**Kick-off: six-axis industrial robot arm, 20 kg**

Integrators who buy from our catalogue keep asking for a floor-standing six-axis arm to load machine tools and stack parts on pallets. Their customers are mid-sized factories running two shifts. We plan 200 arms a year. It is a middle-priced product: cost matters, but an arm that stops a production line costs us more.

What it must do:

- Carry 20 kg, gripper included, taken at the tool face.
- Reach at least 1,500 mm from the base axis to the wrist centre, and swing through at least 270° at the base.
- Turn its three main joints at 100°/s or more and its wrist joints at 240°/s or more.
- Repeat a position within ±0.1 mm.
- Weigh no more than 260 kg, so that a small shop crane can place it.
- Withstand dust and coolant splash to IP54.
- Have nothing along the arm that can snag on machine doors or fixtures.
- Give the gripper a 6 mm air line and an 8-pole, 24 V signal connection near the wrist.
- Hold its load when power fails, and still know its position afterwards.
- Survive an overrun of any main joint at full speed without the loss of a main structural piece.
- Let a technician grease the main joints and change any motor on site.

What it must fit:

- Floor: four M16 anchors on a 300 mm square.
- Tool face: ISO 9409-1-50-4-M6.
- Our existing cabinet: six servo axes at 220 V, 6.1 kW in all, with 24 V for auxiliaries.

We machine, assemble and test in house. Around us are the usual foundries, forges, gear cutters, sheet-metal and welding shops, plastics and rubber moulders, printing bureaus, electronics assemblers and finishers.

**Design reasoning**

**What the weight asks of each joint**

I number the joints J1 to J6 from the floor up. Full stretch is a poor place to work, because the elbow has nothing left to give, so 1,500 mm must be reached with the elbow well bent. I set J2 225 mm ahead of J1, make the upper arm 730 mm, and put the wrist centre 750 mm along and 200 mm above J3. That gives 225 + 730 + 776 = 1,731 mm.

The worst static case is the arm stretched level. The load alone asks 20 × 9.81 × 1.65 = 324 N m of J2 and 20 × 9.81 × 0.92 = 181 N m of J3. With my estimate of the arm's own weight, these become about 950 and 354 N m. Two-shift duty means that the rated torque, not the peak, has to cover them.

Repeatability settles the type of reducer. At 1.65 m, 0.1 mm is about 12 arc seconds at J2, so ordinary gear trains are out. J1 to J3 get bought cycloidal reducers, whose own main bearings carry the next link. Strain wave units are lighter, but the size 32 unit that suits J4 is rated at 76 N m, far below what J3 needs. They go in the wrist.

| Joint | Motor | Total ratio | Rated torque | Weight asks |
|---|---|---|---|---|
| J1 | 1.5 kW | 147 | 880 N m | none, vertical axis |
| J2 | 2.5 kW | 121 | 1,078 N m | about 950 |
| J3 | 1 kW | 141 | 380 N m | about 354 |
| J4 | 400 W | 83 | 72 N m | about 35 |
| J5 | 400 W | 80 | 63 N m | about 35 |
| J6 | 200 W | 50 | 22 N m | none if the load is centred |

J1 sees tilt instead: about 950 + 105 kg × 9.81 × 0.225 = 1,180 N m, plus the turret's own share, against the 3,920 N m that its reducer bears.

I considered driving the elbow from the shoulder through a rod. That would take the 10.6 kg of J3 motor and reducer off the elbow and save 10.6 × 9.81 × 0.73 = 76 N m at J2. But the rod brings more bearings and limits the elbow's swing. J2 can carry the 76 N m, so the J3 drive sits in the elbow.

The upper arm stands on one side of the shoulder. A fork would balance the load, but it needs a second bearing and a second arm. The price of one side is a sideways moment of about 73 kg × 9.81 × 0.19 = 136 N m, which the closed box section and the reducers' bearings must take; the stress in the box and the tilt ratings of the J2 and J3 units have still to be set against it.

**Fifteen lines through moving joints**

Nothing may snag, so the motor and encoder leads, air, signal and earth all run inside. At J1 they rise through a steel tube of 52 mm bore. The J1 motor therefore stands 120 mm off the axis and drives a hollow reducer through a 24-tooth pinion and a 96-tooth gear.

Hollow drives at J2 and J3 as well would cost two more gear pairs and gear rooms. Instead their motors sit in line with the reducers, and the harness goes round them. A hollow cast bridge carries it to the outer side of each joint, where it enters or leaves the upper arm on the joint's own axis through a sealed tube. It then twists rather than bends. At J1 it has 450 mm between clips for 155° each way, which is 344° a metre; the cables are rated for 360.

The J4 motor sits beside its axis on a belt, which leaves the reducer's bore free for six lines. The J5 motor cannot sit on its own axis: the wrist body fills the fork, and outside the fork a 132 mm motor would stick out. It lies across the forearm, 135 mm behind J5, and drives by belt. Both belts run ahead of the reducers, so their error reaches the joint divided by 50 or 80. Each motor slides on a slotted plate to tension its belt.

The J6 leads cross J5 as two flat leads coiled like a clock spring.

**Castings, and what they ask**

At 200 a year, patterns for sand casting pay and dies for pressure casting do not. Welded boxes would need many plates to enclose the same drives and harness. The base is iron, since no joint carries it. The five moving links from turret to wrist body are A356 aluminium, heat treated before machining. Cored hollows lead the harness, and machining stock stands where something seats.

J2 and J3 must be parallel, so the upper arm is cast with three feet under its hubs. Clamped on these, it has both reducer seats cut in one set-up; the feet are then milled away.

The J1 output joint is the hardest worked. At the 2,640 N m peak, nine M12 screws on a 142 mm circle share 37.2 kN. With a friction of 0.1, each must clamp with 41 kN, half the 82 kN proof load of class 12.9. Every reducer is centred by a pilot, and a diamond pin only clocks it, so the two never fight.

Most covers are thin castings, flat lids are laser-cut sheet, and round pieces are turned. Motors, reducers, bearings, seals, belts and connectors are bought.

**Overruns**

A 40 mm polyurethane buffer takes 125 J, but a crash at J2 brings about 680. At J2 a turned aluminium sleeve, 32 mm across with a 2 mm wall, stands on each stop lug of the arm. Drive peak and weight press it with (2,690 + 950) / 0.156 = 23 kN, which it must bear. In a crash I expect it to fold at about 28 kN over 25 mm and take 700 J. At J1 a 25 mm soft steel pin bends. At J3, 40 mm polyurethane buffers take the blow, but only if the brake already bears the weight.

**Building and servicing it**

The turret goes onto the base with its J1 reducer and is bolted from below. The J1 motor and the J2 drive follow, then the upper arm. The elbow is built on the bench and bolted on; so is the forearm with its wrist. The harness is drawn through last, before the remaining covers close. Facing notches at each joint take a 6 mm key, so the zeros can be found again after a motor change.

**Check against the brief**

- Payload: to be tested. J3 has only 7% over the static weight. A load centred ahead of the tool face eats into that, and into the crash margins.
- Reach: met, 1,731 mm. Base swing: met, 310°.
- Speed: met by the drives' ratings. The slowest main joint is J1 at 122°/s, and the slowest wrist joint J4 at 273°/s.
- Repeatability: to be tested.
- Mass: about 230 kg, going by another maker's arm of this payload and reach; to be weighed.
- IP54: gaskets or sealant at the covers, lip seals or sealed bearings at the joints; to be tested.
- Snagging: missed in part. No line runs outside between the base and the forearm plate, but the gripper's own lines do from there on, and the stop lugs, sleeves and posts stand proud at the shoulder and elbow. Smooth guards must cover these stops; their room through the joints' full swing has to be worked out. Lines inside the wrist would need hollow drives there, so I ask the buyer: may the gripper's lines run outside from the forearm plate?
- Air and signal: met, on top of the forearm, by a union for 6 mm tube and an 8-pole M12 socket for 24 V, 238 and 284 mm behind the wrist centre.
- Anchors and tool face: met, with four 18 mm holes on a 300 mm square, and four M6 threads on a 50 mm circle round a 31.5 mm bore, with a 63 mm spigot.
- Supply: the motors' ratings add up to 6.0 kW, which leaves almost nothing for losses if all ran at rating together; to be tested on real cycles. At 24 V, six brakes of up to 0.9 A and the gripper's 2 A make up to 7.4 A, to be checked against the cabinet's supply.
- Power failure: every motor has a brake, and a cell backs up the encoders. The J2 brake must hold 950 / 121 = 7.9 N m; to be tested.
- Overrun: missed at J3, and at J2 if its drive keeps pushing, otherwise to be tested. J2 brings about 680 J against the sleeve's 700. J3 brings about 80 J from its speed and 354 / 0.143 × 0.02 = 50 J from the weight, together 130 J against its buffer's 125. At J1 the pin must bend about 13 mm at 30 kN to take some 400 J. At its peak the J2 drive would add 2,690 / 0.156 × 0.025 = 431 J, and the J3 drive 1,020 / 0.143 × 0.02 = 143 J. The J1 drive would press on its pin, 207 mm off the axis, with 2,640 / 0.207 = 12.8 kN, and the pin would have to bend 400 / (30 − 12.8) = 23 mm. Limit switches at J1 to J3 must therefore cut the drives and drop the brakes ahead of the stops, so that the J3 brake bears the weight before the buffer is hit; how far ahead has to be worked out, and may cost some swing. Their leads come on top of the fifteen lines, so room in the harness and free poles in the sockets must be checked. The wrist joints have software limits only.
- Service: met, except that the J6 motor's change on site is to be tested. J1 to J3 are greased from outside, and every motor comes out once its covers or the pieces ahead of it are off, with the arm propped, since the brake goes with the motor. A prop can slip, so for the J2 or J3 motor the arm must hang from the shop crane. A sling at the elbow then takes 950 / 0.73 = 1,300 N, or one at the wrist 354 / 0.78 = 450 N, less than the 230 × 9.81 = 2,260 N that the crane lifts when it places the arm. The limit switches and stop guards are still missing from the model that follows, and both hold up its release. The awkward jobs are the J4 belt, for which six lines must be drawn back out of the bore, and the J6 motor, whose plugs lie behind a pressed-in lead spool.
- Two-shift life: to be tested, the harness at J1 first.
- Price: not costed.

design.py (build123d, millimetres) builds the pieces and their assembly, and ends with product, the parts list, where each made piece names the folder of its shop programs. Its other words: bodies: what moves as one, the first standing still; joins: how the copies of a body hold; joints: a tree, each at 0 in the pose drawn; couples: gears, screws, belts and cables; cables: drawn only; order: each copy with the way it comes from, and how far; show: about six seconds of the product at work; stands: false if it is held, hung or bolted down; mounted: what a wall, door or bench holds; yearly: how many are made in a year; spec: the ratings, loads, sizes and flows of such a product; drives: what moves each axis; tools: tool points with their payload. Part 1 of 5:

FILE: design.py
"""Six-axis industrial robot arm, 20 kg payload, with its harness inside."""
import functools
import math
from bisect import bisect
from collections import Counter
from itertools import accumulate

from build123d import *


# ---------------------------------------------------------------- axes
SHOULDER = (225, 490)  # J2, ahead of J1 and above the floor
UPPER_ARM = 730  # J2 to J3
ELBOW_RISE = 200  # J3 to the J4 axis
FOREARM = 750  # J3 to the wrist centre, along J4
WRIST = 150  # wrist centre to the tool face
LEAN, TILT = 26, 14.5

# Each link's pieces are built in that link's frame.
ON_BASE = Location()
ON_SHOULDER = Pos(SHOULDER[0], 0, SHOULDER[1])
ON_ARM = ON_SHOULDER * Rot(0, -LEAN, 0)
ON_ELBOW = ON_ARM * Pos(0, 0, UPPER_ARM) * Rot(0, LEAN - TILT, 0)
ON_FOREARM = ON_ELBOW * Pos(0, 0, ELBOW_RISE)
ON_WRIST = ON_FOREARM * Pos(FOREARM, 0, 0)

# A face is named by the way it looks and its level on that axis. Points on it are (y, z), (x, z) or (x, y).
# An outline is a list of circles (u, v, radius), anticlockwise, joined by tangents; a negative radius is a hollow.
O = (0, 0)


def ring(pcd, count, start=0, about=O):
    """Points of a bolt circle."""
    return [polar(pcd / 2, start + 360 * k / count, about) for k in range(count)]


def polar(radius, angle, about=O):
    return (about[0] + radius * math.cos(math.radians(angle)), about[1] + radius * math.sin(math.radians(angle)))


def corners(u0, u1, v0, v1):
    return [(u0, v0), (u1, v0), (u1, v1), (u0, v1)]


def oblong(u0, u1, v0, v1, r):
    """The outline of a rectangle with round corners."""
    return [(u, v, r) for u, v in corners(u0 + r, u1 - r, v0 + r, v1 - r)]


def shifted(points, by):
    return [(p[0] + by[0], p[1] + by[1], *p[2:]) for p in points]


def behind(stop, *circles):
    """An outline at a hard stop, from circles (outward, back from the point of contact, radius).
    A stop is its joint's centre, the radius and angle of that point, and the way that it faces: 1 is anticlockwise."""
    about, radius, angle, faces = stop
    return [(*polar(back, angle - 90 * faces, polar(radius + out, angle, about)), r) for out, back, r in circles][::-faces]


# ---------------------------------------------------------------- shop standards
STOCK, THIN_STOCK = 3, 2  # on the machined faces of links and of covers
OVERHANG = 10  # of the face mill
LEAD = 0.8  # lead-in chamfer of pilots and seats
EDGE_BREAK = 0.3  # of the cut edges that lie open to the hand; the programs cut it and it is left undrawn
SPOT_FACE = 1.5  # under a screw head on a cast flange: deep enough to clean up the skin
FIT, SLIP = 0.02, 0.08  # a spigot's play in its pilot: ground, and turned
PITCH = {3: 0.5, 4: 0.7, 5: 0.8, 6: 1.0, 8: 1.25, 10: 1.5, 12: 1.75}
CLEAR = {3: 3.4, 4: 4.5, 5: 5.5, 6: 6.6, 8: 9, 10: 11, 12: 13.5}
HEAD = {3: 5.5, 4: 7, 5: 8.5, 6: 10, 8: 13, 10: 16, 12: 18}  # ISO 4762
WASHER = {5: (5.3, 10, 1), 10: (10.5, 20, 2), 12: (13, 24, 2.5)}  # ISO 7089, over the slots of the motor plates and where the large screws bear on light alloy
HEX_KEY = {3: 2.5, 4: 3, 5: 4, 6: 5, 8: 6, 10: 8, 12: 10}
SEAL = (60, 80, 8)  # radial shaft seal DIN 3760 on the three cable tubes
TUBE_BORE, BELL = 52, 2.5  # the mouths that cables pass are flared
# P-clips. Each is closed a little smaller than its leads pack: 23.5 along the arm, 30.9 in the base, 17.9 past J4, and 17 at a motor.
CLIP, BASE_CLIP, FOREARM_CLIP, LEAD_CLIP = 23, 30, 17, 16
CLIP_BAND, CLIP_ASIDE, CLIP_LEGS, CLIP_POST, LONG_POST = 3, 8, 2, 15, 40
BRACKET_T, BRACKET_BEND, BRACKET_WIDE, BRACKET_FOOT, BRACKET_TIP, BRACKET_CORNER = 3, 3, 26, 20, 8, 4  # angles that carry a clip
BRACKET_SCREWS = [(12, -6.5), (12, 6.5)]
DOWEL = (6, 16)  # ISO 2338 m6, diameter and length: half stands in each piece
PIN_SHANK, PIN_HEAD, PIN_PRESS = {4: 6.5, 6: 9.5, 8: 9.5}, {4: 4, 6: 9, 8: 9}, 0.02  # diamond pins: lengths by diameter, and how far the p6 shank is over; it is pressed down to the floor of its hole
PIN_LAND, PIN_PLAY, PIN_RELIEF = 1, 0.04, 30  # their heads: width of the two lands, how far these are under, and the angle of the flats
NOTCH = 6  # zero notches face each other across every joint; a key of this width enters both at zero
J1_LEAD, J2_LEAD, J3_LEAD, WRIST_LEAD, SIGNAL_LEAD, HOSE, EARTH_LEAD = 11, 12, 9, 7.5, 5, 6, 3  # over the jackets
LUG_T, LUG_LONG, LUG_D = 1, 19, 5  # ring terminals of the earth wires
PLUG, PLUG_TAPPED = (8, 1, 8), 11  # taper plug DIN 906: thread, pitch, length. Its thread ends inside the wall
J2_RANGE, J3_RANGE, OVERRUN = (-65, 140), (-110, 75), 2.5  # forward from upright, down from square; the hard stops touch this far past each end

# ---------------------------------------------------------------- bought drives
# Servo motors: flange, its thickness, pilot, its height, bolt circle, screw, shaft, its length, key, stator, brake and encoder lengths, thread in the shaft's end.
MOTOR_1500 = dict(frame=130, flange=12, pilot=110, pilot_h=6, pcd=145, screw=8, shaft=22, out=55, key=(6, 32), stator=112, brake=42, encoder=32, plug=24)
MOTOR_2500 = dict(MOTOR_1500, stator=165, tapped=8)
MOTOR_1000 = dict(frame=80, flange=8, pilot=70, pilot_h=3, pcd=90, screw=6, shaft=19, out=35, key=(6, 20), stator=104, brake=35, encoder=26, plug=14, tapped=6)
MOTOR_400 = dict(frame=60, flange=7, pilot=50, pilot_h=3, pcd=70, screw=5, shaft=14, out=30, key=(5, 16), stator=80, brake=30, encoder=22, plug=8)
MOTOR_200 = dict(MOTOR_400, stator=58)
# Reducers, from the seat of the case flange toward the output: flange and its thickness, case bolts, case ahead of and behind the flange, output face and bolts.
# A pin is a reamed hole, place and diameter; draw is the bolt that pulls the input gear onto the motor's shaft.
# Each has the overall size and bolt circles of its frame
CYCLOID_120C = dict(od=250, flange=25, bolts=ring(233, 12, 15), screw=10, front=(212, 46), rear=(210, 17), out=(176, 56), out_bolts=ring(142, 9), out_screw=12, bore=64, input=84,
                    pin=(polar(116.5, 180), 8), out_pin=(polar(71, 180), 8), relief=104)
CYCLOID_110E = dict(od=244, flange=24, bolts=ring(226, 12, 15), screw=10, front=(200, 33), rear=(204, 46), out=(160, 46), out_bolts=ring(126, 12, 15), out_screw=12, bore=24, input=36,
                    pin=(polar(113, 0), 8), out_pin=(polar(63, 0), 8), draw=(8, 40))
CYCLOID_42N = dict(od=159, flange=18, bolts=ring(148, 16), screw=6, front=(134, 27), rear=(132, 28), out=(118, 38), out_bolts=ring(92, 9), out_screw=10, bore=24, input=32,
                   pin=(polar(74, 11.25), 6), out_pin=(polar(46, 180), 6), draw=(6, 30))
WAVE_32 = dict(od=147, flange=11, bolts=ring(132, 12, 15), screw=5, front=(115, 21), rear=(115, 32.5), out=(97, 25), out_bolts=ring(72, 12, 15), out_screw=5, bore=36, input=44, hub=(54, 39.5), hub_bolts=ring(45, 6), hub_screw=4,
               pin=(polar(66, 0), 6), out_pin=(polar(36, 0), 4))
WAVE_25 = dict(od=115, flange=9, bolts=ring(102, 12), screw=4, front=(90, 19), rear=(90, 8), out=(82, 23), out_bolts=ring(72, 12, 15), out_screw=4, bore=14, input=35, hub=(42, 13), hub_bolts=ring(32, 6), hub_screw=3,
               pin=(polar(51, 15), 4), out_pin=(polar(36, 270), 4))
O_RING_CORD = 2.5  # on the spigots of the cycloidal reducers: squeezed 20%
FACE_CORD, FACE_GROOVE, LARGE_RING, SMALL_RING = 2, (3, 1.5), 116, 74  # O-rings under the J1 to J3 motors and outputs: squeezed 25%
MODULE, PINION_TEETH, GEAR_TEETH, BACKLASH = 2, 24, 96, 0.08
BELT_PITCH, BELT_WIDTH, BELT_LINE = 5, 9, 0.57  # HTD 5M; the pitch line lies outside the pulley
J4_TEETH, J5_TEETH = (40, 24, 59), (36, 36, 90)  # driven pulley, motor pulley, belt
J4_CENTRES, J5_CENTRES = 66.27, 135  # where these belts are taut
GROOVE, GROOVE_DEPTH = 3.2, 2.2
J1_RATIO, J2_RATIO, J3_RATIO, J4_RATIO, J5_RATIO, J6_RATIO = 36.75, 121, 141, 50, 80, 50  # of the reducers alone

# ---------------------------------------------------------------- base
FOOT_T, ANCHOR_SQUARE, ANCHOR = 18, 300, 18  # for M16 anchors
ANCHORS = corners(*[s * ANCHOR_SQUARE / 2 for s in (-1, 1, -1, 1)])
FOOT = [c for k, p in enumerate(ANCHORS) for c in ((*p, 32), (*polar(1077, 90 * k - 90), -900))]  # a lobe at each anchor
FOOT_DOWELS = [(164, -116), (164, 116)]
BARREL_R, BASE_TOP, BASE_WALL = 173, 228, 9
FLOOR_RECESS, FLOOR_SEAT, FLOOR_T, FLOOR_SCREWS = 328, 8, 3, ring(317, 8, 22.5)  # the floor plate closes the base from below
DECK_UNDER, DECK_TOP = 156, 178  # the J1 reducer's output stands on the deck
DECK_HOLDS = ring(284, 4, 45)  # plugged; they take the hold-down screws for milling
LIP_R, LIP_T, LIP_TOP = 157, 6, 240  # rises inside the turret's rim, against splashes
WELL_DRAIN, WELL_DRAINS = 10, (80, 120)  # open holes from the floor round the J1 reducer to the outside: diameter and angles
BOX_REAR, BOX_SIDE, BOX_LOW, BOX_HIGH = -277, 114, 48, 215  # narrow enough for a socket spanner on the rear anchors
HATCH = (-244, -134, 66, 206)  # battery lid: x and z
HATCH_X = (HATCH[0] + HATCH[1]) / 2
HATCH_SCREWS = corners(HATCH[0] + 8, HATCH[1] - 8, HATCH[2] + 8, HATCH[3] - 8)
HATCH_Y, HATCH_T, HATCH_FLANGE, HATCH_FLOOR = -BOX_SIDE - 4, 12, 6, 8
GASKET_SHEET, GASKET = 2, 1.6  # as cut, and as fitted
HATCH_INSIDE = HATCH_Y - GASKET - HATCH_T + HATCH_FLOOR
PANEL = (-112, 112, 58, 205)  # connector plate: y and z
PANEL_SCREWS = [(y, z) for y in (PANEL[0] + 8, 0, PANEL[1] - 8) for z in (PANEL[2] + 8, PANEL[3] - 8)]
PANEL_T = 5
PANEL_X = BOX_REAR - GASKET - PANEL_T
POWER_SOCKET = dict(at=(62, 131.5), cut=(35, 112), holes=(32, 130))  # size 24B
ENCODER_SOCKET = dict(at=(-6, 131.5), cut=(35, 65), holes=(32, 83))  # size 10B, so that neither lead fits the other's socket
USER_SOCKET, AIR_PORT, GREASE_PORT, EARTH = (-62, 172), (-62, 131.5), (-62, 92), (87, 120)
BASE_EARTH, J1_FILL = (0, 48), (0, -46)  # under the deck: the earth screw, and the inlet of the J1 grease
PORT = 16  # M16 x 1.5 bulkhead thread
STOP_PIN, STOP_AT, STOP_TOP, STOP_DEEP, STOP_BOSS = (25, 90), (-207, 0), BOX_HIGH + 3, 48, 26  # J1 hard stop: a soft steel pin that bends at 30 kN and takes a crash of 400 J in 13 mm
BEAD, BEAD_ANGLE, KNOB_Z = 11, -127, 160  # the rib beside the battery lid, and the knob at its top
KNOB_END, BOX_SCREW = BARREL_R + 14, (BOX_REAR + 9, 88)  # the knob is tapped for a cable guide; the screw on the box's frame takes an earth strap
LIFT_BOSS, LIFT_BOSS_Y = (96, 178), 184
FRONT_LUG, FRONT_LUG_END = oblong(-14, 14, 166, 200, 8), BARREL_R + 16
BOARD, BOARD_T, BOARD_CORNER, BOARD_AT, STANDOFF = (64, 44), 1.6, 3, (HATCH_X, 112), 10
BOARD_PLUGS = [(20, -6), (20, 6), (-20, 0)]  # cell, spare cell, encoders
BOARD_HOLES = corners(-27, 27, -17, 17)
CELL, CELL_AT, CELL_SCREW = (26, 50), (HATCH_X, 168), (HATCH_X, 144)
CELL_Y = HATCH_INSIDE + CELL[0] / 2 + 1
BASE_BRACKET, BASE_REACH = (29, 81), 114  # on the connector plate, so that the clip draws out with it
BASE_RUN = BASE_BRACKET[1] + BRACKET_T + CLIP_BAND + BASE_CLIP / 2  # height of the harness in the base
PRESS, JOURNAL = 0.09, 0.04  # the cable tubes are ground: this much over in their bores, and under at their seals

# ---------------------------------------------------------------- turret
DRUM_R, DRUM_LOW, J1_SEAT = 172, 231, 234
GEAR_LOW, GEAR_FACE, GEAR_ROOF, TUB_FLOOR, J1_MOTOR_SEAT = 268, 18, 294, 316, 325
GEAR_BEARING, GEAR_FLOAT = (70, 90, 10), 1.5  # 6814: its outer ring slides against a wave washer
J1_SEAL = GEAR_ROOF + GEAR_BEARING[2] + GEAR_FLOAT + SEAL[2]
GEAR_SCREWS = ring(98, 6)
J1_MOTOR_ANGLE, PINION_ROOM, PINION_FLOOR, PINION_WALL = 120, 31, 263, 9
J1_MOTOR = polar(MODULE * (PINION_TEETH + GEAR_TEETH) / 2, J1_MOTOR_ANGLE)
TUB = [(-100, -78, 70), (-14, -78, 70), (*J1_MOTOR, 116)]
TUB_RIM = 372
J2_WAY = oblong(-60, 50, TUB_FLOOR + 2, 354, 8)  # for the J2 cables
TUB_HOLDS = [(-75, -45), (-30, -75)]  # plugged; they take the hold-down screws for milling
J1_VENT, J1_VENT_Y = (J1_MOTOR[0], 284), 182  # the old grease leaves at the top of the gear room
TURRET_BRACKET, TURRET_REACH = 67, 90  # beside the J1 motor, for its leads
TRUNK_BRACKET = (-LONG_POST - CLIP_BAND - CLIP / 2, -CLIP_ASIDE - CLIP / 2)  # its clip holds the harness on the J1 axis, clear of the tube
HOOD_HORN = [(-196, 431, 13), (-190, 398, -17), (-166, 388, 8), (-140, 392, 10), (-140, 438, 10)]
HOOD_SCREWS = [polar(62.5, 175, TUB[0]), polar(62.5, 255, TUB[0]), polar(62.5, 320, TUB[1]), *[polar(108.5, a, J1_MOTOR) for a in (0, 75, 160)]]
HOOD_FLANGE, HOOD_ROOF, HOOD_DOME = 9, 480, 532
HOOD_FLUTE, HOOD_FLUTE_FLOOR = [(-72, -122, 8), (-72, -140, 9)], 436
HOOD_PORT, HOOD_PORT_Y = (-94, 409), -132  # plugged; the harness's way is tested for leaks from here to the port in the elbow bridge
OUTLET = [(-118, 285, 17), (16, 285, 17), (62, 314, 22), (62, 346, 22), (-118, 351, 17)]  # the box that the harness leaves by
OUTLET_WINDOW, WINDOW_D = (44, 327), 52
OUTLET_SCREWS, OUTLET_DOWELS = [(-30, 354), (-30, 282), (12, 280)], [(-30, 335), (31, 285)]  # a dowel and a diamond pin hold the neck tube on the J2 axis
# Shoulder barrel and motor can, along y about J2: y, from x, to x, from z, to z, fullness, widest at.
SHROUD_Y, J2_SEAT, J2_MOTOR_SEAT, J2_CAN_SEAM = -137, -104, -15, 92
BARREL = [(SHROUD_Y, -136, 136, -136, 136, 2, 0), (-95, -136, 136, -135, 136, 2, 0), (-40, -129, 129, -125, 137, 2.05, 0), (30, -119, 119, -112, 138, 2.2, 0), (J2_CAN_SEAM + STOCK, -112, 112, -103, 138, 2.3, 0)]
BARREL_ROOM = [(J2_MOTOR_SEAT + STOCK, -116, 116, -111, 128, 2.1, 0), (30, -110, 110, -103, 129, 2.2, 0), (52, -104, 104, -97, 127, 2.2, 0), (70, -91, 91, -88, 122, 2.1, 0), (110, -90, 90, -88, 122, 2.1, 0)]
J2_CAN = [(J2_CAN_SEAM - THIN_STOCK, -112, 112, -103, 138, 2.3, 0), (180, -108, 108, -96, 134, 2.35, 0), (268, -103, 103, -88, 128, 2.4, 0)]
J2_CAN_SCREWS = [(-85, -55), (85, -55), (91, 64), (-91, 64)]
RIDGE, RIDGE_Y = [(-34, 106, 10), (34, 106, 10), (22, 134, 10), (-22, 134, 10)], (15, 262)  # along the top of barrel and can, over the motor's plugs
J2_GREASE = {"+Z": (622, (165, -44)), "-Z": (376, (300, -44))}  # vent and drain on the motor's side of the reducer: level and place
J2_POST = (-74, -20)  # for the clip of the J2 leads
# Neck from the drum to the barrel, upward: z, from x, to x, from y, to y.
NECK = [(280, 10, 160, -102, 102, 2.6), (315, 35, 185, -100, 90, 2.8), (350, 58, 232, -99, 76, 2.8), (400, 78, 286, -98, 68, 2.8), (480, 110, 325, -96, 62, 2.8)]
NECK_ROOM = [(308, 50, 166, -88, 78, 2.8), (350, 69, 216, -88, 65, 2.8), (400, 89, 272, -87, 57, 2.8), (470, 120, 306, -85, 52, 2.8)]
J2_STOP_R, J2_STOP_Y, J2_STOP_ANGLES = 156, -119, (270, 240)  # where the arm meets the buffers, going forward and going back
J2_STOPS = [(SHOULDER, J2_STOP_R, angle, faces) for angle, faces in zip(J2_STOP_ANGLES, (1, -1))]
BUFFER, J2_BUFFER = (25, 15, 8), (32, 15, 8)  # diameter, height, stud
J2_LUG = [c for stop, out in zip(J2_STOPS, (22, 30)) for c in behind(stop, (-34, J2_BUFFER[1] + 6, 6), (out, J2_BUFFER[1] + 20, 20))]  # under the shoulder
J1_BUFFER, J1_STOP_SIDE = (204, 247), 27

# ---------------------------------------------------------------- upper arm, in its own frame: z runs from J2 to J3
ARM_OUT, ARM_IN, ARM_PARTING, ARM_WALL = -235, -140, -152, 11
J3 = (0, UPPER_ARM)
ARM = [(0, 0, 130), (218, 545, -170), (*J3, 90), (-317, 245, -260)]
ARM_PADS, PAD_HOLES, PAD_TOP = [(15, 226), (-12, 523)], 33, -246
# J2 stops. Stretched out with 20 kg at full speed the arm brings 510 J, and its weight up to 170 J more. A light alloy sleeve on each lug
# bears 38 kN (the drive's peak and the weight give 23), then folds at 28 kN over 25 mm, takes 700 J and is renewed. Its lug sees 105 MPa at most.
CRUSH_D, CRUSH_WALL, CRUSH_LONG, CRUSH_NOSE, CRUSH_LUG, CRUSH_LUG_END = 32, 2, 45, 10, 36, -100
CRUSH_STOPS = [(O, J2_STOP_R, angle + end + OVERRUN * faces, -faces) for (*_, angle, faces), end in zip(J2_STOPS, J2_RANGE[::-1])]
CRUSH_LUGS = [behind(stop, *[(out, CRUSH_LONG + back, 5) for out, back in ((-15, 3), (15, 3), (7, CRUSH_LUG - 3), (-19, CRUSH_LUG - 3))]) for stop in CRUSH_STOPS]
ARM_EAR = [(-105, 0, 20), (-60, 140, 14), *CRUSH_LUGS[1][1:3]]  # carries the rear lug
# J3 stops. A buffer on each face of the arm's lug meets a cast post on the elbow squarely: 80 J at full speed, 40 J from the weight, 14 kN.
J3_BUFFER, J3_STOP_R, J3_STOP_Y, J3_STOP_ANGLES, J3_LUG_END = (40, 40, 10), 143, -114, (-52.5, -100.5), -91
J3_STOPS = [(J3, J3_STOP_R, angle, faces) for angle, faces in zip(J3_STOP_ANGLES, (1, -1))]
J3_LUG = [c for stop in J3_STOPS for c in behind(stop, (-18, J3_BUFFER[1] + 3, 5), (18, J3_BUFFER[1] + 3, 5))]
LUG_PADS = (22, 17)  # the wall under the front J2 lug and under the J3 lug
ARM_EYE, ARM_EYE_ANGLE = (-182, 0), -LEAN
RECESS_Y, HUB_COVER_T, HUB_BOSS_Y = -223, 6, -248
# Hubs: centre, reducer, its seat, recess for the cover, opening, the cover's screws, seat of the bolt heads, the cover's boss, the output's O-ring;
# its rim; the angle of the grease inlet and where it meets the way in from the reducer's bore; its share of the three feet that the arm is clamped on while both seats are cut
J3_SEAT = -110
HUB_2 = dict(at=O, unit=CYCLOID_110E, seat=J2_SEAT, recess=222, opening=184, screws=ring(203, 10, 18), heads=-166, boss=122, ring=146,
             rim=ARM[0][2], inlet=270, way=64, feet=ring(202, 2))
HUB_3 = dict(at=J3, unit=CYCLOID_42N, seat=J3_SEAT, recess=158, opening=122, screws=ring(141, 8, 0), heads=-164, boss=108, ring=108,
             rim=ARM[2][2], inlet=20, way=46, feet=[polar(70, 67.5, J3)])
GREASE_WAY, INLET_UNDER = (8, 7), 8  # the way's width and depth; the inlet's axis under the seat
FOOT_R, FOOT_END, PILLAR_R = 8.5, PAD_TOP - THIN_STOCK, 8
# The harness is gripped once, halfway up, so that each half of the arm is room for a joint's twist. A lid on the inner side covers the clip
ARM_WINDOW, ARM_WINDOW_SIZE, ARM_LID_SEAT = (0, 405), (60, 90), ARM_IN + 3
ARM_OPENING = shifted(oblong(*[s * v / 2 for v in ARM_WINDOW_SIZE for s in (-1, 1)], 14), ARM_WINDOW)
ARM_LID = oblong(*[s * (v / 2 + 14) for v in ARM_WINDOW_SIZE for s in (-1, 1)], 12)
ARM_LID_SCREWS = corners(*[s * (v / 2 + 6) for v in ARM_WINDOW_SIZE for s in (-1, 1)])
ARM_CLIP_SEAT, ARM_CLIP_SCREW, ARM_EARTH = -206, (16, 410), (16, 385)

# ---------------------------------------------------------------- cable bridges
BRIDGE_BACK, BRIDGE_FACE, BRIDGE_WALL, BRIDGE_BOSS, LID_T = -252, -311, 6, -264, 3
OVAL_END = (-90, -124)
BRIDGE_2 = [(0, 0, 58), (-44, -60, 64), (*OVAL_END, 52), (-43, -61, 64)]  # about J2
BRIDGE_2_SCREWS = [polar(47, 125), polar(47, -15), (-2, -92), polar(41, -100, OVAL_END), polar(41, 160, OVAL_END), (-86, -28)]
BRIDGE_3 = [(0, -12, 64), (250, 8, -182), (101, 178, 40), (36, 98, 62)]  # about J3
BRIDGE_3_SCREWS = [(76, 195), (123, 159), (90, 116), (61, 45), (34, -52), (-52, -24), (-31, 61), (4, 137)]
BRIDGE_RUN = BRIDGE_BOSS - CLIP / 2 - CLIP_BAND  # the harness
CLIP_2, CLIP_3 = (polar(126, 234), 234), ((63.5, 137), 228)  # its clips, at the far ends from the joints: place and heading
DUCT, DUCT_AT, DUCT_BLEND = oblong(62, 140, 141, 217, 24), (101, 179), 14
DUCT_FLANGE, DUCT_SEAT, DUCT_FLANGE_T = oblong(46, 162, 133, 231, 11), -104, 15
DUCT_PORT, DUCT_PORT_X = (-201, 188), 138
DUCT_SCREWS, DUCT_DOWELS = [(151, 220), (151, 144), (57, 220)], [(57, 144), (152, 200)]  # a dowel and a diamond pin hold the neck tube on the J3 axis

# ---------------------------------------------------------------- elbow, in its own frame: x runs along the forearm
J3_MOTOR_SEAT, J3_CAN_SEAM, J3_CAN_END = 5, 120, 197
J3_CAN_SCREWS = ring(143, 4, 45)
J4 = (0, ELBOW_RISE)
REAR_SEAM, ELBOW_FRONT, J4_SEAT, J4_WALL, J4_PLATE_SEAT = 40, 237, 217, 195, 154
# J4 housing and its rear cover, along x: x, from y, to y, from z, to z, fullness.
HEAD_ROWS = [(REAR_SEAM - STOCK, -98, 98, 92, 307, 2.7), (120, -100, 100, 92, 309, 2.5), (190, -99, 99, 98, 304, 2.15), (ELBOW_FRONT + STOCK, -97, 97, 103, 297, 2)]
HEAD_ROOM = [(REAR_SEAM - 20, -90, 90, 100, 299, 2.7), (120, -92, 92, 100, 301, 2.5), (J4_WALL, -90, 90, 102, 295, 2.2)]
REAR_ROWS = [(-52, -86, 86, 101, 292, 2.8), (0, -94, 94, 95, 302, 2.75), (REAR_SEAM + THIN_STOCK, -98, 98, 92, 307, 2.7)]
REAR_SCREWS = [(s * y, z) for y, z in ((74, 137), (88, 215), (45, 290)) for s in (-1, 1)]
# Neck from the J3 barrel to the J4 housing, upward: z, from x, to x, from y, to y, fullness.
ELBOW_NECK = [(-30, 0, 74, -66, 66, 2.6), (15, 20, 104, -68, 68, 2.6), (60, 40, 146, -66, 66, 2.6), (100, 58, 196, -66, 66, 2.5), (165, 68, 228, -80, 80, 2.4)]
ELBOW_NECK_ROOM = [(15, 28, 92, -58, 58, 2.6), (60, 48, 134, -57, 57, 2.6), (100, 67, 182, -57, 57, 2.5), (135, 72, 190, -60, 60, 2.5)]
J3_POST_R, J3_POST_END, J3_EAR_Y = 28, -136, (-124, -94)  # the posts that stop J3; the rear one stands on an ear
J3_POST_STOPS = [(O, J3_STOP_R, angle + end + OVERRUN * faces, -faces) for (*_, angle, faces), end in zip(J3_STOPS, J3_RANGE[::-1])]
J3_POSTS = [behind(stop, (-16, 6, 6), (16, 6, 6), (0, J3_POST_R, J3_POST_R)) for stop in J3_POST_STOPS]  # round, with a flat for the buffer
J3_POSTS_AT = [behind(stop, (0, J3_POST_R, 0))[0][:2] for stop in J3_POST_STOPS]
J3_EAR = behind(J3_POST_STOPS[1], (-83, 34, 34), (16, 6, 6), (0, J3_POST_R, J3_POST_R))
GUSSET_ANGLE, GUSSET = 22, [(-88, 86), (-58, 116), (0, 118)]  # from the J3 barrel to the neck: y and radius of its edge
J3_GREASE = {"-X": (-90, (-24, 0)), "-Z": (-90, (0, -62))}  # vent and drain on the motor's side of the reducer: level and place
ELBOW_HOLDS = ring(106, 4)  # plugged; they take the hold-down screws for milling
ELBOW_PADS, ELBOW_PAD, ELBOW_PAD_TOP = (88, 160), (24, 90), 313  # across the top, for the user's valves
ELBOW_DRAIN, ELBOW_DRAIN_X = (0, 87), 192
ELBOW_CLIP = (-55, 233)  # grips the forearm's leads past the J3 and J4 branches, so that J4 twists them alone
ELBOW_CLIP_SEAT, ELBOW_CLIP_SCREW = DUCT_AT[0] + FOREARM_CLIP / 2 + CLIP_BAND, (ELBOW_CLIP[0] - FOREARM_CLIP / 2 - CLIP_ASIDE, ELBOW_CLIP[1])
FEED_RIB, FEED_RAMP = oblong(-115, -80, 170, 222, 16), (146, 170)  # inside the wall: feeds the duct's pad from the J4 flange as the casting freezes
J4_MOTOR = (0, ELBOW_RISE - J4_CENTRES)
PLATE_T = 6  # motor plates
PLATE_SLOTS = [(u, v) for u in (-2, 24) for v in (-48, 48)]  # along and across the belt
J4_PLATE_SCREWS = [(v, J4_MOTOR[1] + u) for u, v in PLATE_SLOTS]

# ---------------------------------------------------------------- forearm, in its own frame: on the J4 axis
J4_OUT = J4_SEAT + WAVE_32["out"][1]
ROOT, ROOT_D, ROOT_PILOT, ROOT_HEADS = 255, 190, (96, 4), 270
ROOT_SCREWS = [polar(86, a + b) for a in (0, 180) for b in (-8, 8, 82, 98)]
ROOT_DOWEL, J4_ZERO, J6_ZERO = polar(86, 45), 45, 75  # and the angles of the zero notches
ROOT_FLUTE, FLUTE_FLOOR = 16, 79  # milled from the side, so wider than the heads
SLEEVE, SLEEVE_SCREWS = (34, 30, 100), ring(46, 3)  # outside, bore, length
J5 = (FOREARM, 0)
# Skin of the forearm with its covers, along x: x, from z, to z, from y, to y, fullness, parting.
FOREARM_ROWS = [(ROOT - STOCK, -95, 95, -95, 95, 2, 0), (290, -90, 90, -90, 91, 2.05, 0), (345, -79, 79, -87, 96, 2.7, 0), (410, -76, 76, -86, 101, 4.2, 0), (480, -76, 76, -86, 103, 4.8, 0), (FOREARM - 10, -76, 76, -86, 103, 4.8, 0), (FOREARM + 76, -76, 76, -86, 103, 4.8, 0)]
CHEEK_IN, CHEEK_OUT = 53, 62
COVER = [(342, 0, 30), (425, -78, 12), (836, -78, 12), (836, 78, 12), (425, 78, 12)]
COVER_ENDS, COVER_EDGES = [(327, 0), (FOREARM + 65, 0)], [(x, s * z) for x, z in ((408, 60), (490, 65), (585, 65), (674, 65), (FOREARM, 65)) for s in (-1, 1)]
COVER_SCREWS = COVER_ENDS + COVER_EDGES
COVER_BOLTS = corners(588, 638, -49, 49)  # tie the slim cover to the fork
COVER_HEADS, COVER_ROOM, BELT_ROOF = 67, 58.5, 97
J5_MOTOR = (FOREARM - J5_CENTRES, 0)
J5_PLATE_SCREWS = shifted(PLATE_SLOTS, J5_MOTOR)
USER_PAD, USER_TOP, USER_T = (432, 546, -31, 31), 82, 2
USER_SCREWS = [(x, y) for x in (USER_PAD[0] + 8, (USER_PAD[0] + USER_PAD[1]) / 2, USER_PAD[1] - 8) for y in (-23, 23)]
USER_PORTS = [(466, 0), (512, 0)]
FOREARM_WALL = CHEEK_IN - 1  # its inner face
FOREARM_CLIP_SCREW, DRIVER_HOLE = (388, -FOREARM_CLIP / 2 - CLIP_ASIDE), 12  # the clip takes the twist of J4 off the plugs

# ---------------------------------------------------------------- wrist, in its own frame: at the wrist centre
WRIST_SIDE, WRIST_R, WRIST_FRONT, WRIST_BORE = 50, 59, 99, 86
J5_OUT, J5_HEADS, TRUNNION_SEAT = CHEEK_OUT + WAVE_25["flange"] - WAVE_25["out"][1], 38, -44
WRIST_BEARING = (80, 100, 10)  # 6816: its outer ring finds its own centre in a loose seat, and is set there with a removable retaining compound
TRUNNION_SCREWS = ring(91, 6, 30)
# The J6 leads cross J5 as a clock spring: two flat leads coiled between a spool in the trunnion and a case on the fork
FLAT_LEAD, COIL_Y, COIL_ROOM, COIL_HUB, COIL_FLOOR = (8, 1.5), -74, 83, 36, -78.5
CASE = [(0, 0, COIL_ROOM / 2 + 2), (-91, 34, 6), (-91, -34, 6)]
CASE_UNDER, CASE_TOP, CASE_ROOM, CASE_FOOT, CASE_SCREWS = -65.5, -80, -81, 5, [(-80, -12), (-80, 12)]
LEAD_PLUG, LEAD_PLUGS = (26, 12, 16), [(-80, -30), (-80, 30)]  # power and encoder, coded so that neither takes the other's lead: where the round leads end and the flat ones begin
COIL_START, COIL_SWEEP = 262, 505
SPOOL_SLOT = [(*polar(r, angle), 3) for r, angle in ((20, 75), (12, 115))]
J5_RING = 21  # closes the J5 reducer's bore under its pulley
NOSE_NECK, NOSE_D, NOSE_FRONT, J6_MOTOR_SEAT, J6_SEAT = 122, 128, 140, 85, 109
J6_OUT = J6_SEAT + WAVE_25["out"][1]
NOSE_SCREWS = [polar(52, a + b) for a in (0, 180) for b in (45, 75, 105, 135)]
TOOL_PCD, TOOL_SPIGOT, TOOL_PILOT = 50, 63, 31.5  # ISO 9409-1-50-4-M6


# ================================================================ shapes
AXES = {"X": (Vector(1, 0, 0), Vector(0, 1, 0), Vector(0, 0, 1)), "Y": (Vector(0, 1, 0), Vector(1, 0, 0), Vector(0, 0, 1)), "Z": (Vector(0, 0, 1), Vector(1, 0, 0), Vector(0, 1, 0))}
ALONG_Y = Plane(origin=(0, 0, 0), x_dir=(0, 1, 0), z_dir=(0, 0, 1))
UPWARD = Plane(origin=(0, 0, 0), x_dir=(0, 0, 1), z_dir=(0, 1, 0))
SIDEWAYS = Plane(origin=(0, 0, 0), x_dir=(1, 0, 0), z_dir=(0, 1, 0))
CUT = Mode.SUBTRACT


def sign(way):
    return -1 if way[0] == "-" else 1


def toward(way):
    return AXES[way[-1]][0] * sign(way)


def spot(way, level, at=O):
    axis, u, v = AXES[way[-1]]
    return axis * level + u * at[0] + v * at[1]


def seat(way, level, at=O, turn=0):
    """A place on a face, with z out of it and x turned from the face's first axis toward its second."""
    return Location(Plane(origin=spot(way, level, at), x_dir=spot(way, 0, polar(1, turn)), z_dir=toward(way)))


def stop_seat(stop, y, back):
    """The place of a buffer or sleeve, so far behind its point of contact, with z toward it."""
    _, _, angle, faces = stop
    return Location(Plane(origin=spot("Y", y, behind(stop, (0, back, 0))[0]), x_dir=(0, 1, 0), z_dir=spot("Y", 0, polar(1, angle + 90 * faces))))


def on_rim(hub):
    """The mouth of a hub's grease inlet, with z out of it."""
    y = hub["seat"] - hub["unit"]["out"][1] - INLET_UNDER
    return Location(Plane(origin=spot("Y", y, polar(hub["rim"], hub["inlet"], hub["at"])), x_dir=(0, 1, 0), z_dir=spot("Y", 0, polar(1, hub["inlet"]))))


def point(link, x, y, z):
    return (link * Pos(x, y, z)).position


def heading(link, way):
    return point(link, *toward(way)) - point(link, 0, 0, 0)


def arcs(circles, inset=0):
    """The arcs of an outline: centre, radius, start angle and sweep."""
    normals = []
    for a, b in zip(circles, circles[1:] + circles[:1]):
        normals.append(math.degrees(math.atan2(b[1] - a[1], b[0] - a[0]) - math.acos((a[2] - b[2]) / math.dist(a[:2], b[:2]))))
    return [(c[:2], c[2] - inset, start, (end - start) % 360 - 360 * (c[2] < 0)) for c, start, end in zip(circles, normals[-1:] + normals[:-1], normals)]


def outline(circles, way="Z", level=0, inset=0):
    """The face inside an outline."""
    if len(circles) == 1:
        return Face(Wire.make_circle(circles[0][2] - inset, Plane(seat(way, level, circles[0]))))
    points = [[spot(way, level, polar(r, start + sweep * k / 2, centre)) for k in range(3)] for centre, r, start, sweep in arcs(circles, inset)]
    return Face(Wire([e for p, q in zip(points, points[1:] + points[:1]) for e in (Edge.make_three_point_arc(*p), Edge.make_line(p[2], q[0]))]))


def rounded_line(points, radii):
    """Edges through the points, with the corners rounded."""
    edges, last = [], points[0]
    for before, p, after, r in zip(points, points[1:], points[2:], radii[1:]):
        a, b = (before - p).normalized(), (after - p).normalized()
        half = math.radians(a.get_angle(b)) / 2
        start, end = p + a * (r / math.tan(half)), p + b * (r / math.tan(half))
        edges.append(Edge.make_line(last, start))
        if r:
            edges.append(Edge.make_three_point_arc(start, p + (a + b).normalized() * (r / math.sin(half) - r), end))
        last = end
    return edges + [Edge.make_line(last, points[-1])]


def rod(way, at, *rows):
    """A solid of revolution through rows (level, radius, corner radius)."""
    rows = [(rows[0][0], 0), *[r for r in rows if r[1]], (rows[-1][0], 0)]
    points = [spot(way, row[0], (at[0] + row[1], at[1])) for row in rows]
    edges = rounded_line(points, [row[2] if len(row) > 2 else 0 for row in rows]) + [Edge.make_line(points[-1], points[0])]
    return Solid.revolve(Face(Wire(edges)), 360, Axis(spot(way, 0, at), toward(way)))


def slab(way, circles, *rows):
    """An outline extruded with draft, steps and round edges, through rows (level, inset, corner radius)."""
    ends = [(row[0], row[1] + row[2] + 1) if len(row) > 2 else None for row in (rows[0], rows[-1])]
    rows = [row for row in (ends[0], *rows, ends[1]) if row]
    radii, (_, u, v), sides = [row[2] if len(row) > 2 else 0 for row in rows], AXES[way[-1]], arcs(circles)
    faces = [outline(circles, way, *row[:2]) for row in (rows[0], rows[-1])]
    for (centre, r, start, sweep), after in zip(sides, sides[1:] + sides[:1]):
        first, last = [rounded_line([spot(way, row[0], polar(r - row[1], angle, centre)) for row in rows], radii) for angle in (start, start + sweep)]
        faces += [Face.revolve(e, abs(sweep), Axis(spot(way, 0, centre), u.cross(v) * sweep)) for e in first]
        faces += [Face.extrude(e, spot(way, 0, polar(after[1], after[2], after[0])) - spot(way, 0, polar(r, start + sweep, centre))) for e in last]
    return Solid(Shell(faces)).clean()


def prism(way, circles, a, b, inset=0):
    return Solid.extrude(outline(circles, way, a, inset), spot(way, b - a))


def section(x, y0, y1, z0, z1, n, mid, slope):
    """The outline across X at x: y0 to y1 wide at height mid, z0 to z1 high. n: 2 an ellipse, 6 nearly square. Both halves lean in from mid by slope, the draft."""
    y, half, edges = (y0 + y1) / 2, (y1 - y0) / 2, []
    for high in (z1 - mid, z0 - mid):
        lean = min(slope * abs(high), 0.6 * half)
        turns = [k * math.pi / 200 for k in range(201)]
        rise = [abs(math.sin(t)) ** (2 / n) if 0 < k < 200 else 0 for k, t in enumerate(turns)]
        fine = [(y + (half - lean * r) * math.copysign(abs(math.cos(t)) ** (2 / n), math.cos(t)), mid + high * r) for t, r in zip(turns, rise)]
        run = [0, *accumulate(math.dist(a, b) for a, b in zip(fine, fine[1:]))]
        spots = [(bisect(run, s := run[-1] * k / 12) - 1, s) for k in range(1, 12)]
        points = [fine[0], *([a + (b - a) * (s - run[i]) / (run[i + 1] - run[i]) for a, b in zip(fine[i], fine[i + 1])] for i, s in spots), fine[-1]]
        ways = [Vector(0, -lean, way * high).normalized() * (run[-1] / 12) for way in (1, -1)]
        edges.append(Edge.make_spline([Vector(x, *p) for p in points], ways, parameters=list(range(13)), scale=False))
    return Wire(edges)


def closing(row, depth, how):
    """Rows that close an end over depth: a "barrel" about z, or "flat" with an edge of that radius."""
    x, y0, y1, z0, z1, n, mid = row
    y, out = (y0 + y1) / 2, []
    for f in (0.12, 0.2, 0.3, 0.4, 0.5, 0.6, 0.7, 0.8, 0.87, 0.93, 0.97, 0.99, 1):
        fy, fz, edge = (f, 1 - (1 - f) ** 4 * 0.3, 0) if how == "barrel" else (1, 1, abs(depth) * (1 - f))
        out.append((x + depth * (1 - math.sqrt(1 - f * f)), y + (y0 - y) * fy + edge, y + (y1 - y) * fy - edge, mid + (z0 - mid) * fz + edge, mid + (z1 - mid) * fz - edge, n, mid))
    return out


def even(rows):
    """Rows at even steps, on curves that pass through the given ones and never overshoot them."""
    steps = [math.hypot(b[0] - a[0], max(abs(v - u) for u, v in zip(a[1:5], b[1:5]))) for a, b in zip(rows, rows[1:])]
    rates = [[(v - u) / h for u, v in zip(a, b)] for a, b, h in zip(rows, rows[1:], steps)]
    slopes = [rates[0], *([2 * p * q / (p + q) if p * q > 0 else 0 for p, q in zip(a, b)] for a, b in zip(rates, rates[1:])), rates[-1]]
    out, count = [], min(max(round(sum(steps) / 15), 3 * len(rows) // 2, 10), 40)
    for i in range(count):
        s, k = i * sum(steps) / (count - 1), 0
        while k < len(steps) - 1 and s > steps[k]:
            s, k = s - steps[k], k + 1
        t, h = s / steps[k], steps[k]
        out.append([(1 + 2 * t) * (1 - t) ** 2 * a + t * (1 - t) ** 2 * h * p + t * t * (3 - 2 * t) * b + t * t * (t - 1) * h * q for a, b, p, q in zip(rows[k], rows[k + 1], slopes[k], slopes[k + 1])])
    return out


def body(rows, at=Plane.XY, wall=0, start=None, end=None, draft=0, past=1):
    """A smooth solid lofted through rows (x, y0, y1, z0, z1, n, mid). start, end: (depth, how) closes that end. With wall: the room inside, which runs past an open end."""
    rows = [(r[0], r[1] + wall, r[2] - wall, r[3] + wall, r[4] - wall, r[5], r[6] if len(r) > 6 else (r[3] + r[4]) / 2) for r in rows]
    for way, how in ((1, start), (-1, end)):
        first, rest = (rows[0], rows[1:]) if way > 0 else (rows[-1], rows[-2::-1])
        first = (first[0] + way * (wall if how else -past * bool(wall)), *first[1:])
        rows = ((closing(first, way * (how[0] - wall), how[1]) if how else [first]) + rest)[::way]
    rows = even(rows)
    near = [(rows[max(k - 1, 0)], rows[min(k + 1, len(rows) - 1)]) for k in range(len(rows))]
    steep = [min(math.hypot(1, abs(b[2] - a[2]) / (b[0] - a[0])), 4) for a, b in near]
    return Solid.make_loft([at * section(*r, math.tan(math.radians(draft)) * s) for r, s in zip(rows, steep)])


# ================================================================ machined features
# Each cuts the piece that is being built, from the level "top" down to "floor", and is listed for the programs.
FEATURES = []


def faced(way, floor, circles):
    """An open face, milled flat."""
    FEATURES.append(dict(kind="face", way=way, floor=floor, circles=circles))
    add(prism(way, circles, floor, floor + sign(way) * (STOCK + 1), -OVERHANG), mode=CUT)


def pocket(way, top, floor, circles):
    """A pocket with upright walls."""
    FEATURES.append(dict(kind="pocket", way=way, top=top, floor=floor, circles=circles))
    add(prism(way, circles, floor, top + sign(way)), mode=CUT)


def bore(way, top, floor, at, d, fit=False):
    """A bore or round seat, opened from its cored size. A fit is H7, with a lead-in at its mouth."""
    s = sign(way)
    FEATURES.append(dict(kind="bore", way=way, top=top, floor=floor, at=at, d=d, fit=fit))
    lead = [(top - s * LEAD, d / 2), (top + s * 0.2, d / 2 + LEAD + 0.2)] if fit else [(top + s, d / 2)]
    add(rod(way, at, (floor, d / 2), *lead), mode=CUT)


def line_bored(way, top, floor, at, d):
    """A pilot that is roughed and chamfered from its mouth, but finished from the far side, in line with the seat there."""
    bore(way, top, floor, at, d, fit=True)
    FEATURES[-1]["finish"] = False
    FEATURES.append(dict(kind="bore", way=("+" if sign(way) < 0 else "-") + way[-1], top=floor, floor=top + sign(way) * 0.5, at=at, d=d, fit=True, rough=False))


def ring_groove(way, level, at, inside):
    """The groove of a face O-ring with that inside diameter."""
    (wide, deep), r, s = FACE_GROOVE, (inside + FACE_CORD) / 2, sign(way)
    FEATURES.append(dict(kind="groove", way=way, top=level, floor=level - s * deep, at=at, d=2 * r, wide=wide))
    add(rod(way, at, (level - s * deep, r + wide / 2), (level + s, r + wide / 2)) - rod(way, at, (level - s * 3, r - wide / 2), (level + s * 2, r - wide / 2)), mode=CUT)


def drilled(way, top, floor, points, d, thread=0, thread_floor=None, flat=False, ream=False, jig=False, pitch=None, place=Location()):
    """Holes, which end in the drill's point unless they are flat. pitch: of a fine thread; place: the frame of holes that lie aslant."""
    s = sign(way)
    FEATURES.append(dict(kind="holes", way=way, top=top, floor=floor, points=points, d=d, thread=thread, thread_floor=thread_floor, flat=flat, ream=ream, jig=jig, pitch=pitch, place=place))
    point = [] if flat else [(floor - s * d * (0.3 if jig else 0.182), 0)]
    mouth = [(thread_floor, d / 2), (thread_floor, thread / 2), (top + s, thread / 2)] if thread else [(top + s, d / 2)]
    add([place * rod(way, p, *point, (floor, d / 2), *mouth) for p in points], mode=CUT)


def tapped(way, top, depth, points, m, spare=3, **how):
    """Tapped holes, drilled some spare pitches deeper than the thread."""
    drilled(way, top, top - sign(way) * (depth + spare * PITCH[m]), points, round(m - PITCH[m] + 0.001, 1), m, top - sign(way) * depth, **how)


def ported(way, top, floor, points, **how):
    """Holes for taper plugs."""
    m, pitch, _ = PLUG
    drilled(way, top, floor, points, m - pitch, m, top - sign(way) * PLUG_TAPPED, pitch=pitch, jig=True, **how)


def cleared(way, top, floor, points, m, **how):
    """Clearance holes for screws, right through."""
    drilled(way, top, floor - sign(way), points, CLEAR[m], **how)


def sunk(way, top, floor, points, d, **how):
    """Counterbores or flutes for screw heads."""
    drilled(way, top, floor, points, d, flat=True, **how)


def spot_faced(way, top, points, d):
    """Cut seats for screw heads on a cast skin."""
    sunk(way, top, top - sign(way) * SPOT_FACE, points, d)


def dowelled(way, top, points, d, **how):
    """Blind reamed holes for dowels and diamond pins."""
    drilled(way, top, top - sign(way) * PIN_SHANK[d], points, d, ream=True, **how)


def pinned(way, top, pin, about=O, **how):
    """The hole for a reducer's diamond pin."""
    dowelled(way, top, shifted([pin[0]], about), pin[1], **how)


def zero_notch(way, top, deep, about, angle, inner, outer):
    """A radial slot in a rim, from one radius to the other."""
    pocket(way, top, top - sign(way) * deep, [(*polar(r, angle, about), NOTCH / 2) for r in (inner, outer)])


def turned(outside, inside, bells=()):
    """A turned blank about z. Both are steps (diameter, from z, to z), rising; free corners get a lead-in chamfer, a press seat a taper. A bore of 0 is a closed floor.
    bells: the z of each mouth of the bore that is flared."""
    lines = []
    for steps, way in ((outside, 1), (inside, -1)):
        line = []
        for k, (d, z0, z1) in enumerate(steps):
            for z, other, turn in ((z0, k - 1, 1), (z1, k + 1, -1)):
                drop = way * (d - steps[other][0]) / 2 if 0 <= other < len(steps) else 1
                c = BELL if way < 0 and z in bells else min(0.5, drop) if d and drop > 0 else 0
                line += [(d / 2 - way * c, z), (d / 2, z + turn * (c if c > 0.2 else 2))][::turn] if c else [(d / 2, z)]
        lines.append([p for p, q in zip(line, [None] + line) if p != q])
    FEATURES.append(dict(kind="turned", outside=lines[0], inside=lines[1]))
    revolve(Face(Wire.make_polygon([(r, 0, z) for r, z in lines[0] + lines[1][::-1]])), Axis.Z)


def clip_screw(clip):
    """The screw stands to the right of the harness's heading."""
    return polar(CLIP / 2 + CLIP_ASIDE, clip[1] - 90, clip[0])


def blend(part, shape, radius):
    """Joins a shape to the casting that is being built, with a fillet all round."""
    add(shape)
    fillet(part.edges(Select.NEW), radius)


def cast(casting):
    """Starts a piece from its raw casting."""
    add(casting[0])
    add(casting[1], mode=CUT)

# ================================================================ castings: each gives its outside and its room, with stock to machine
@functools.cache
def base_casting():
    box = oblong(-BOX_SIDE, BOX_SIDE, BOX_LOW, BOX_HIGH, 14)
    with BuildPart() as outside:
        add(slab("Z", FOOT, (-STOCK, 0), (FOOT_T, 0.6, 4)))
        blend(outside, rod("Z", O, (FOOT_T - 5, BARREL_R + 0.5), (BASE_TOP, BARREL_R - 3.5, 3), (BASE_TOP, LIP_R + 0.4, 2), (LIP_TOP, LIP_R, 2)), 5)
        blend(outside, slab("X", box, (BOX_REAR, 0, 4), (-90, 0)), 6)  # connector box
        add(slab("X", box, (BOX_REAR + 2, -6, 3), (BOX_REAR + 16, -6, 3)))
        add(prism("Y", oblong(*HATCH, 8), HATCH_Y, 10 - BOX_SIDE, -1))
        add(rod("Z", STOP_AT, (BOX_HIGH - 5, STOP_BOSS + 0.5), (STOP_TOP, STOP_BOSS, 2)))
        add(rod("Z", polar(BARREL_R - 3, BEAD_ANGLE), (FOOT_T - 5, BEAD + 2), (KNOB_Z, BEAD - 1)))
        add(rod("X", (0, KNOB_Z), (160, BEAD + 3), (KNOB_END, BEAD + 1, 5)).rotate(Axis.Z, BEAD_ANGLE))
        blend(outside, [rod("Y", LIFT_BOSS, (s * 110, 27), (s * LIFT_BOSS_Y, 21, 5)) for s in (-1, 1)], 7)
        blend(outside, slab("X", FRONT_LUG, (160, -2), (FRONT_LUG_END, 0, 4)), 4)
    inner = BARREL_R - BASE_WALL
    with BuildPart() as room:
        add(rod("Z", O, (-STOCK - 1, inner - 12), (22, inner - 12), (38, inner), (DECK_UNDER + 6, inner - 2.5, 10), (DECK_UNDER + 6, 102), (DECK_UNDER - STOCK, 93)))
        add(rod("Z", O, (DECK_TOP + 8, 100), (DECK_TOP - 2, 108), (DECK_TOP - 2, inner - 3, 8), (BASE_TOP - 20, inner - 3, 6), (BASE_TOP - 6, LIP_R - LIP_T, 6), (LIP_TOP + 1, LIP_R - LIP_T)))
        add(rod("Z", O, (DECK_TOP + STOCK, CYCLOID_120C["out"][0] / 2 - STOCK), (BASE_TOP, CYCLOID_120C["out"][0] / 2 - STOCK)))
        add(rod("Z", O, (100, SEAL[0] / 2 - STOCK), (200, SEAL[0] / 2 - STOCK)))
    with BuildPart() as box_room:
        add(prism("X", box, BOX_REAR + 15, -100, BASE_WALL + 3))
        add(rod("Z", O, (0, BARREL_R + 1.5), (BASE_TOP, BARREL_R - 2.5)), mode=CUT)
        add(slab("Z", [(*STOP_AT, STOP_BOSS), (-BARREL_R + 10, 0, STOP_BOSS - 8)], (STOP_TOP - STOP_DEEP - 12, 0, 8), (BOX_HIGH, -1)), mode=CUT)  # socket of the stop pin
        add(prism("X", oblong(-70, 70, 66, 148, 16), -200, -120))
        add(prism("X", oblong(*PANEL, 22), BOX_REAR - 1, BOX_REAR + 17, 16))
        add(prism("Y", oblong(*HATCH, 22), HATCH_Y - 1, 16 - BOX_SIDE, 15))
    return outside.part, room.part + box_room.part


def make_base():
    raw, unit = base_casting(), CYCLOID_120C
    with BuildPart() as base:
        cast(raw)
        ported("+Z", DECK_TOP - 2, DECK_UNDER + 5, DECK_HOLDS)
        for angle in WELL_DRAINS:
            drilled("+X", BARREL_R - 2, BARREL_R - 20, [(0, DECK_TOP + 2)], WELL_DRAIN, jig=True, place=Rot(0, 0, angle))
        faced("-Z", 0, oblong(-182, 182, -182, 182, 32))
        bore("-Z", 0, FLOOR_SEAT, O, FLOOR_RECESS)
        tapped("-Z", FLOOR_SEAT, 8, FLOOR_SCREWS, 4)
        bore("-Z", DECK_UNDER - STOCK, DECK_UNDER, O, 172)
        cleared("-Z", DECK_UNDER, DECK_TOP + STOCK, unit["out_bolts"], 12)
        tapped("-Z", DECK_UNDER, 9, [BASE_EARTH], 5)
        drilled("-Z", DECK_UNDER, DECK_TOP + STOCK + 1, [J1_FILL], 5, 6, DECK_UNDER + 10)
        drilled("-Z", 0, FOOT_T + 1, ANCHORS, ANCHOR)
        drilled("-Z", 0, FOOT_T + 1, FOOT_DOWELS, 8, ream=True)
        line_bored("-Z", DECK_UNDER, DECK_TOP + STOCK + 1, O, SEAL[0])
        bore("+Z", DECK_TOP + 8, DECK_TOP, O, unit["out"][0], fit=True)
        ring_groove("+Z", DECK_TOP, O, LARGE_RING)
        pinned("+Z", DECK_TOP, unit["out_pin"])
        drilled("+Z", STOP_TOP, STOP_TOP - STOP_DEEP - 1.5, [STOP_AT], STOP_PIN[0], ream=True)
        zero_notch("+Z", BASE_TOP, 4, O, 90, LIP_R + 4.5, BARREL_R)
        tapped("-X", BOX_REAR, 11, PANEL_SCREWS, 5, spare=2, jig=True)
        tapped("-Y", HATCH_Y, 11, HATCH_SCREWS, 5, spare=2, jig=True)
        tapped("-Y", -BOX_SIDE - 6, 9, [BOX_SCREW], 5, jig=True)
        tapped("+X", KNOB_END, 12, [(0, KNOB_Z)], 8, jig=True, place=Rot(0, 0, BEAD_ANGLE))
        for way in ("-Y", "+Y"):  # for the transport brackets
            tapped(way, sign(way) * LIFT_BOSS_Y, 22, [LIFT_BOSS], 12, jig=True)
    return base.part


@functools.cache
def turret_casting():
    barrel, barrel_room = [ON_SHOULDER * body(rows, ALONG_Y) for rows in (BARREL, BARREL_ROOM)]
    neck, neck_room = body(NECK, UPWARD), body(NECK_ROOM, UPWARD)
    drum = rod("Z", O, (DRUM_LOW, DRUM_R, 2), (270, DRUM_R - 1, 25), (TUB_FLOOR - 4, 128, 25))
    with BuildPart() as outside:
        add(barrel)
        blend(outside, neck, 16)
        add(drum)
        add(ON_SHOULDER * slab("Y", RIDGE, (RIDGE_Y[0], 8), (RIDGE_Y[0] + 40, 0), (J2_CAN_SEAM + STOCK, 0)))
        add([rod(way, at, (level - sign(way) * 36, 13), (level, 10, 2)) for way, (level, at) in J2_GREASE.items()])
        add(slab("Z", TUB, (GEAR_ROOF + 6, 13, 14), (TUB_RIM - 28, 11), (TUB_RIM - 12, 0), (TUB_RIM + STOCK, 0)))
        add(rod("Z", J1_MOTOR, (PINION_FLOOR - PINION_WALL, 44, 8), (GEAR_ROOF + 12, 84)))  # round the pinion
        add(rod("Y", J1_VENT, (140, 12), (J1_VENT_Y, 10, 2)))
        add(slab("Y", OUTLET, (BRIDGE_BACK - STOCK, 0), (-100, -1)))
        add(prism("X", J2_WAY, 30, 100, -8))
        add(slab("Y", J2_LUG, (SHROUD_Y - 1, 0, 3), (-90, 0, 3)))
        add(slab("Y", [(150, 262, 12), (188, 244, 11), (214, 244, 11), (208, 322, 14), (150, 322, 14)], (-J1_STOP_SIDE, 0, 5), (J1_STOP_SIDE, 0, 5)))  # J1 stop lug
        # cored from below, but for a closed wall and floor round the pinion
        groove = rod("Z", O, (DRUM_LOW - 1, 161), (266, 159, 10), (284, 138, 5)) - rod("Z", O, (DRUM_LOW - 2, 135), (290, 132))
        add(groove - rod("Z", J1_MOTOR, (PINION_FLOOR - PINION_WALL, PINION_ROOM + PINION_WALL + 2, 6), (290, PINION_ROOM + PINION_WALL + 5)), mode=CUT)
        add(slab("Z", oblong(174, 212, -13, 13, 9), (DRUM_LOW - 1, 0), (312, 2, 3)), mode=CUT)
    with BuildPart() as room:
        add(neck_room)
        add(rod("Y", SHOULDER, (-150, 123), (J2_MOTOR_SEAT + STOCK + 1, 116)), mode=CUT)
        add(slab("Z", TUB, (TUB_FLOOR, 21, 6), (TUB_RIM + STOCK + 1, 20)))
        add(rod("Z", J1_MOTOR, (TUB_FLOOR - 1, 88), (J1_MOTOR_SEAT + STOCK, 86)), mode=CUT)  # motor pad
        add(prism("X", J2_WAY, 20, 90))
        add(prism("Y", oblong(-105, 58, TUB_FLOOR + 1, 357, 10), -165, -108))  # to the outlet
        add(slab("Y", OUTLET, (BRIDGE_BACK + 15, 8, 5), (-150, 8, 5)) - rod("Z", O, (DRUM_LOW, DRUM_R + 2), (275, DRUM_R + 1, 25), (TUB_FLOOR + 2, 135)))
        add(rod("Y", OUTLET_WINDOW, (BRIDGE_BACK - STOCK - 1, WINDOW_D / 2), (-200, WINDOW_D / 2)))
        add(barrel_room)
        rear = CYCLOID_110E["rear"][0] / 2 - STOCK
        add(rod("Y", SHOULDER, (SHROUD_Y - 1, 120), (J2_SEAT - STOCK, 120), (J2_SEAT - STOCK, rear), (-54, rear), (-54, 106), (-34, 104, 6), (-34, 52), (0, 52)))
        add([rod("Y", p, (-40, 10, 3), (-30, 12)) for p in motor_bolts(MOTOR_2500, SHOULDER)], mode=CUT)  # keep the motor's screws out of the grease
        rear = CYCLOID_120C["rear"][0] / 2 - STOCK
        add(rod("Z", O, (DRUM_LOW - 1, rear), (GEAR_ROOF, rear, 3), (GEAR_ROOF, 62), (GEAR_ROOF - STOCK, 59), (GEAR_ROOF - STOCK, 32), (TUB_FLOOR + 5, 32)))
        add(rod("Z", J1_MOTOR, (PINION_FLOOR, PINION_ROOM, 3), (GEAR_ROOF + 4, PINION_ROOM + 2), (GEAR_ROOF + 16, 52), (J1_MOTOR_SEAT + 10, 52)))
    return outside.part, room.part
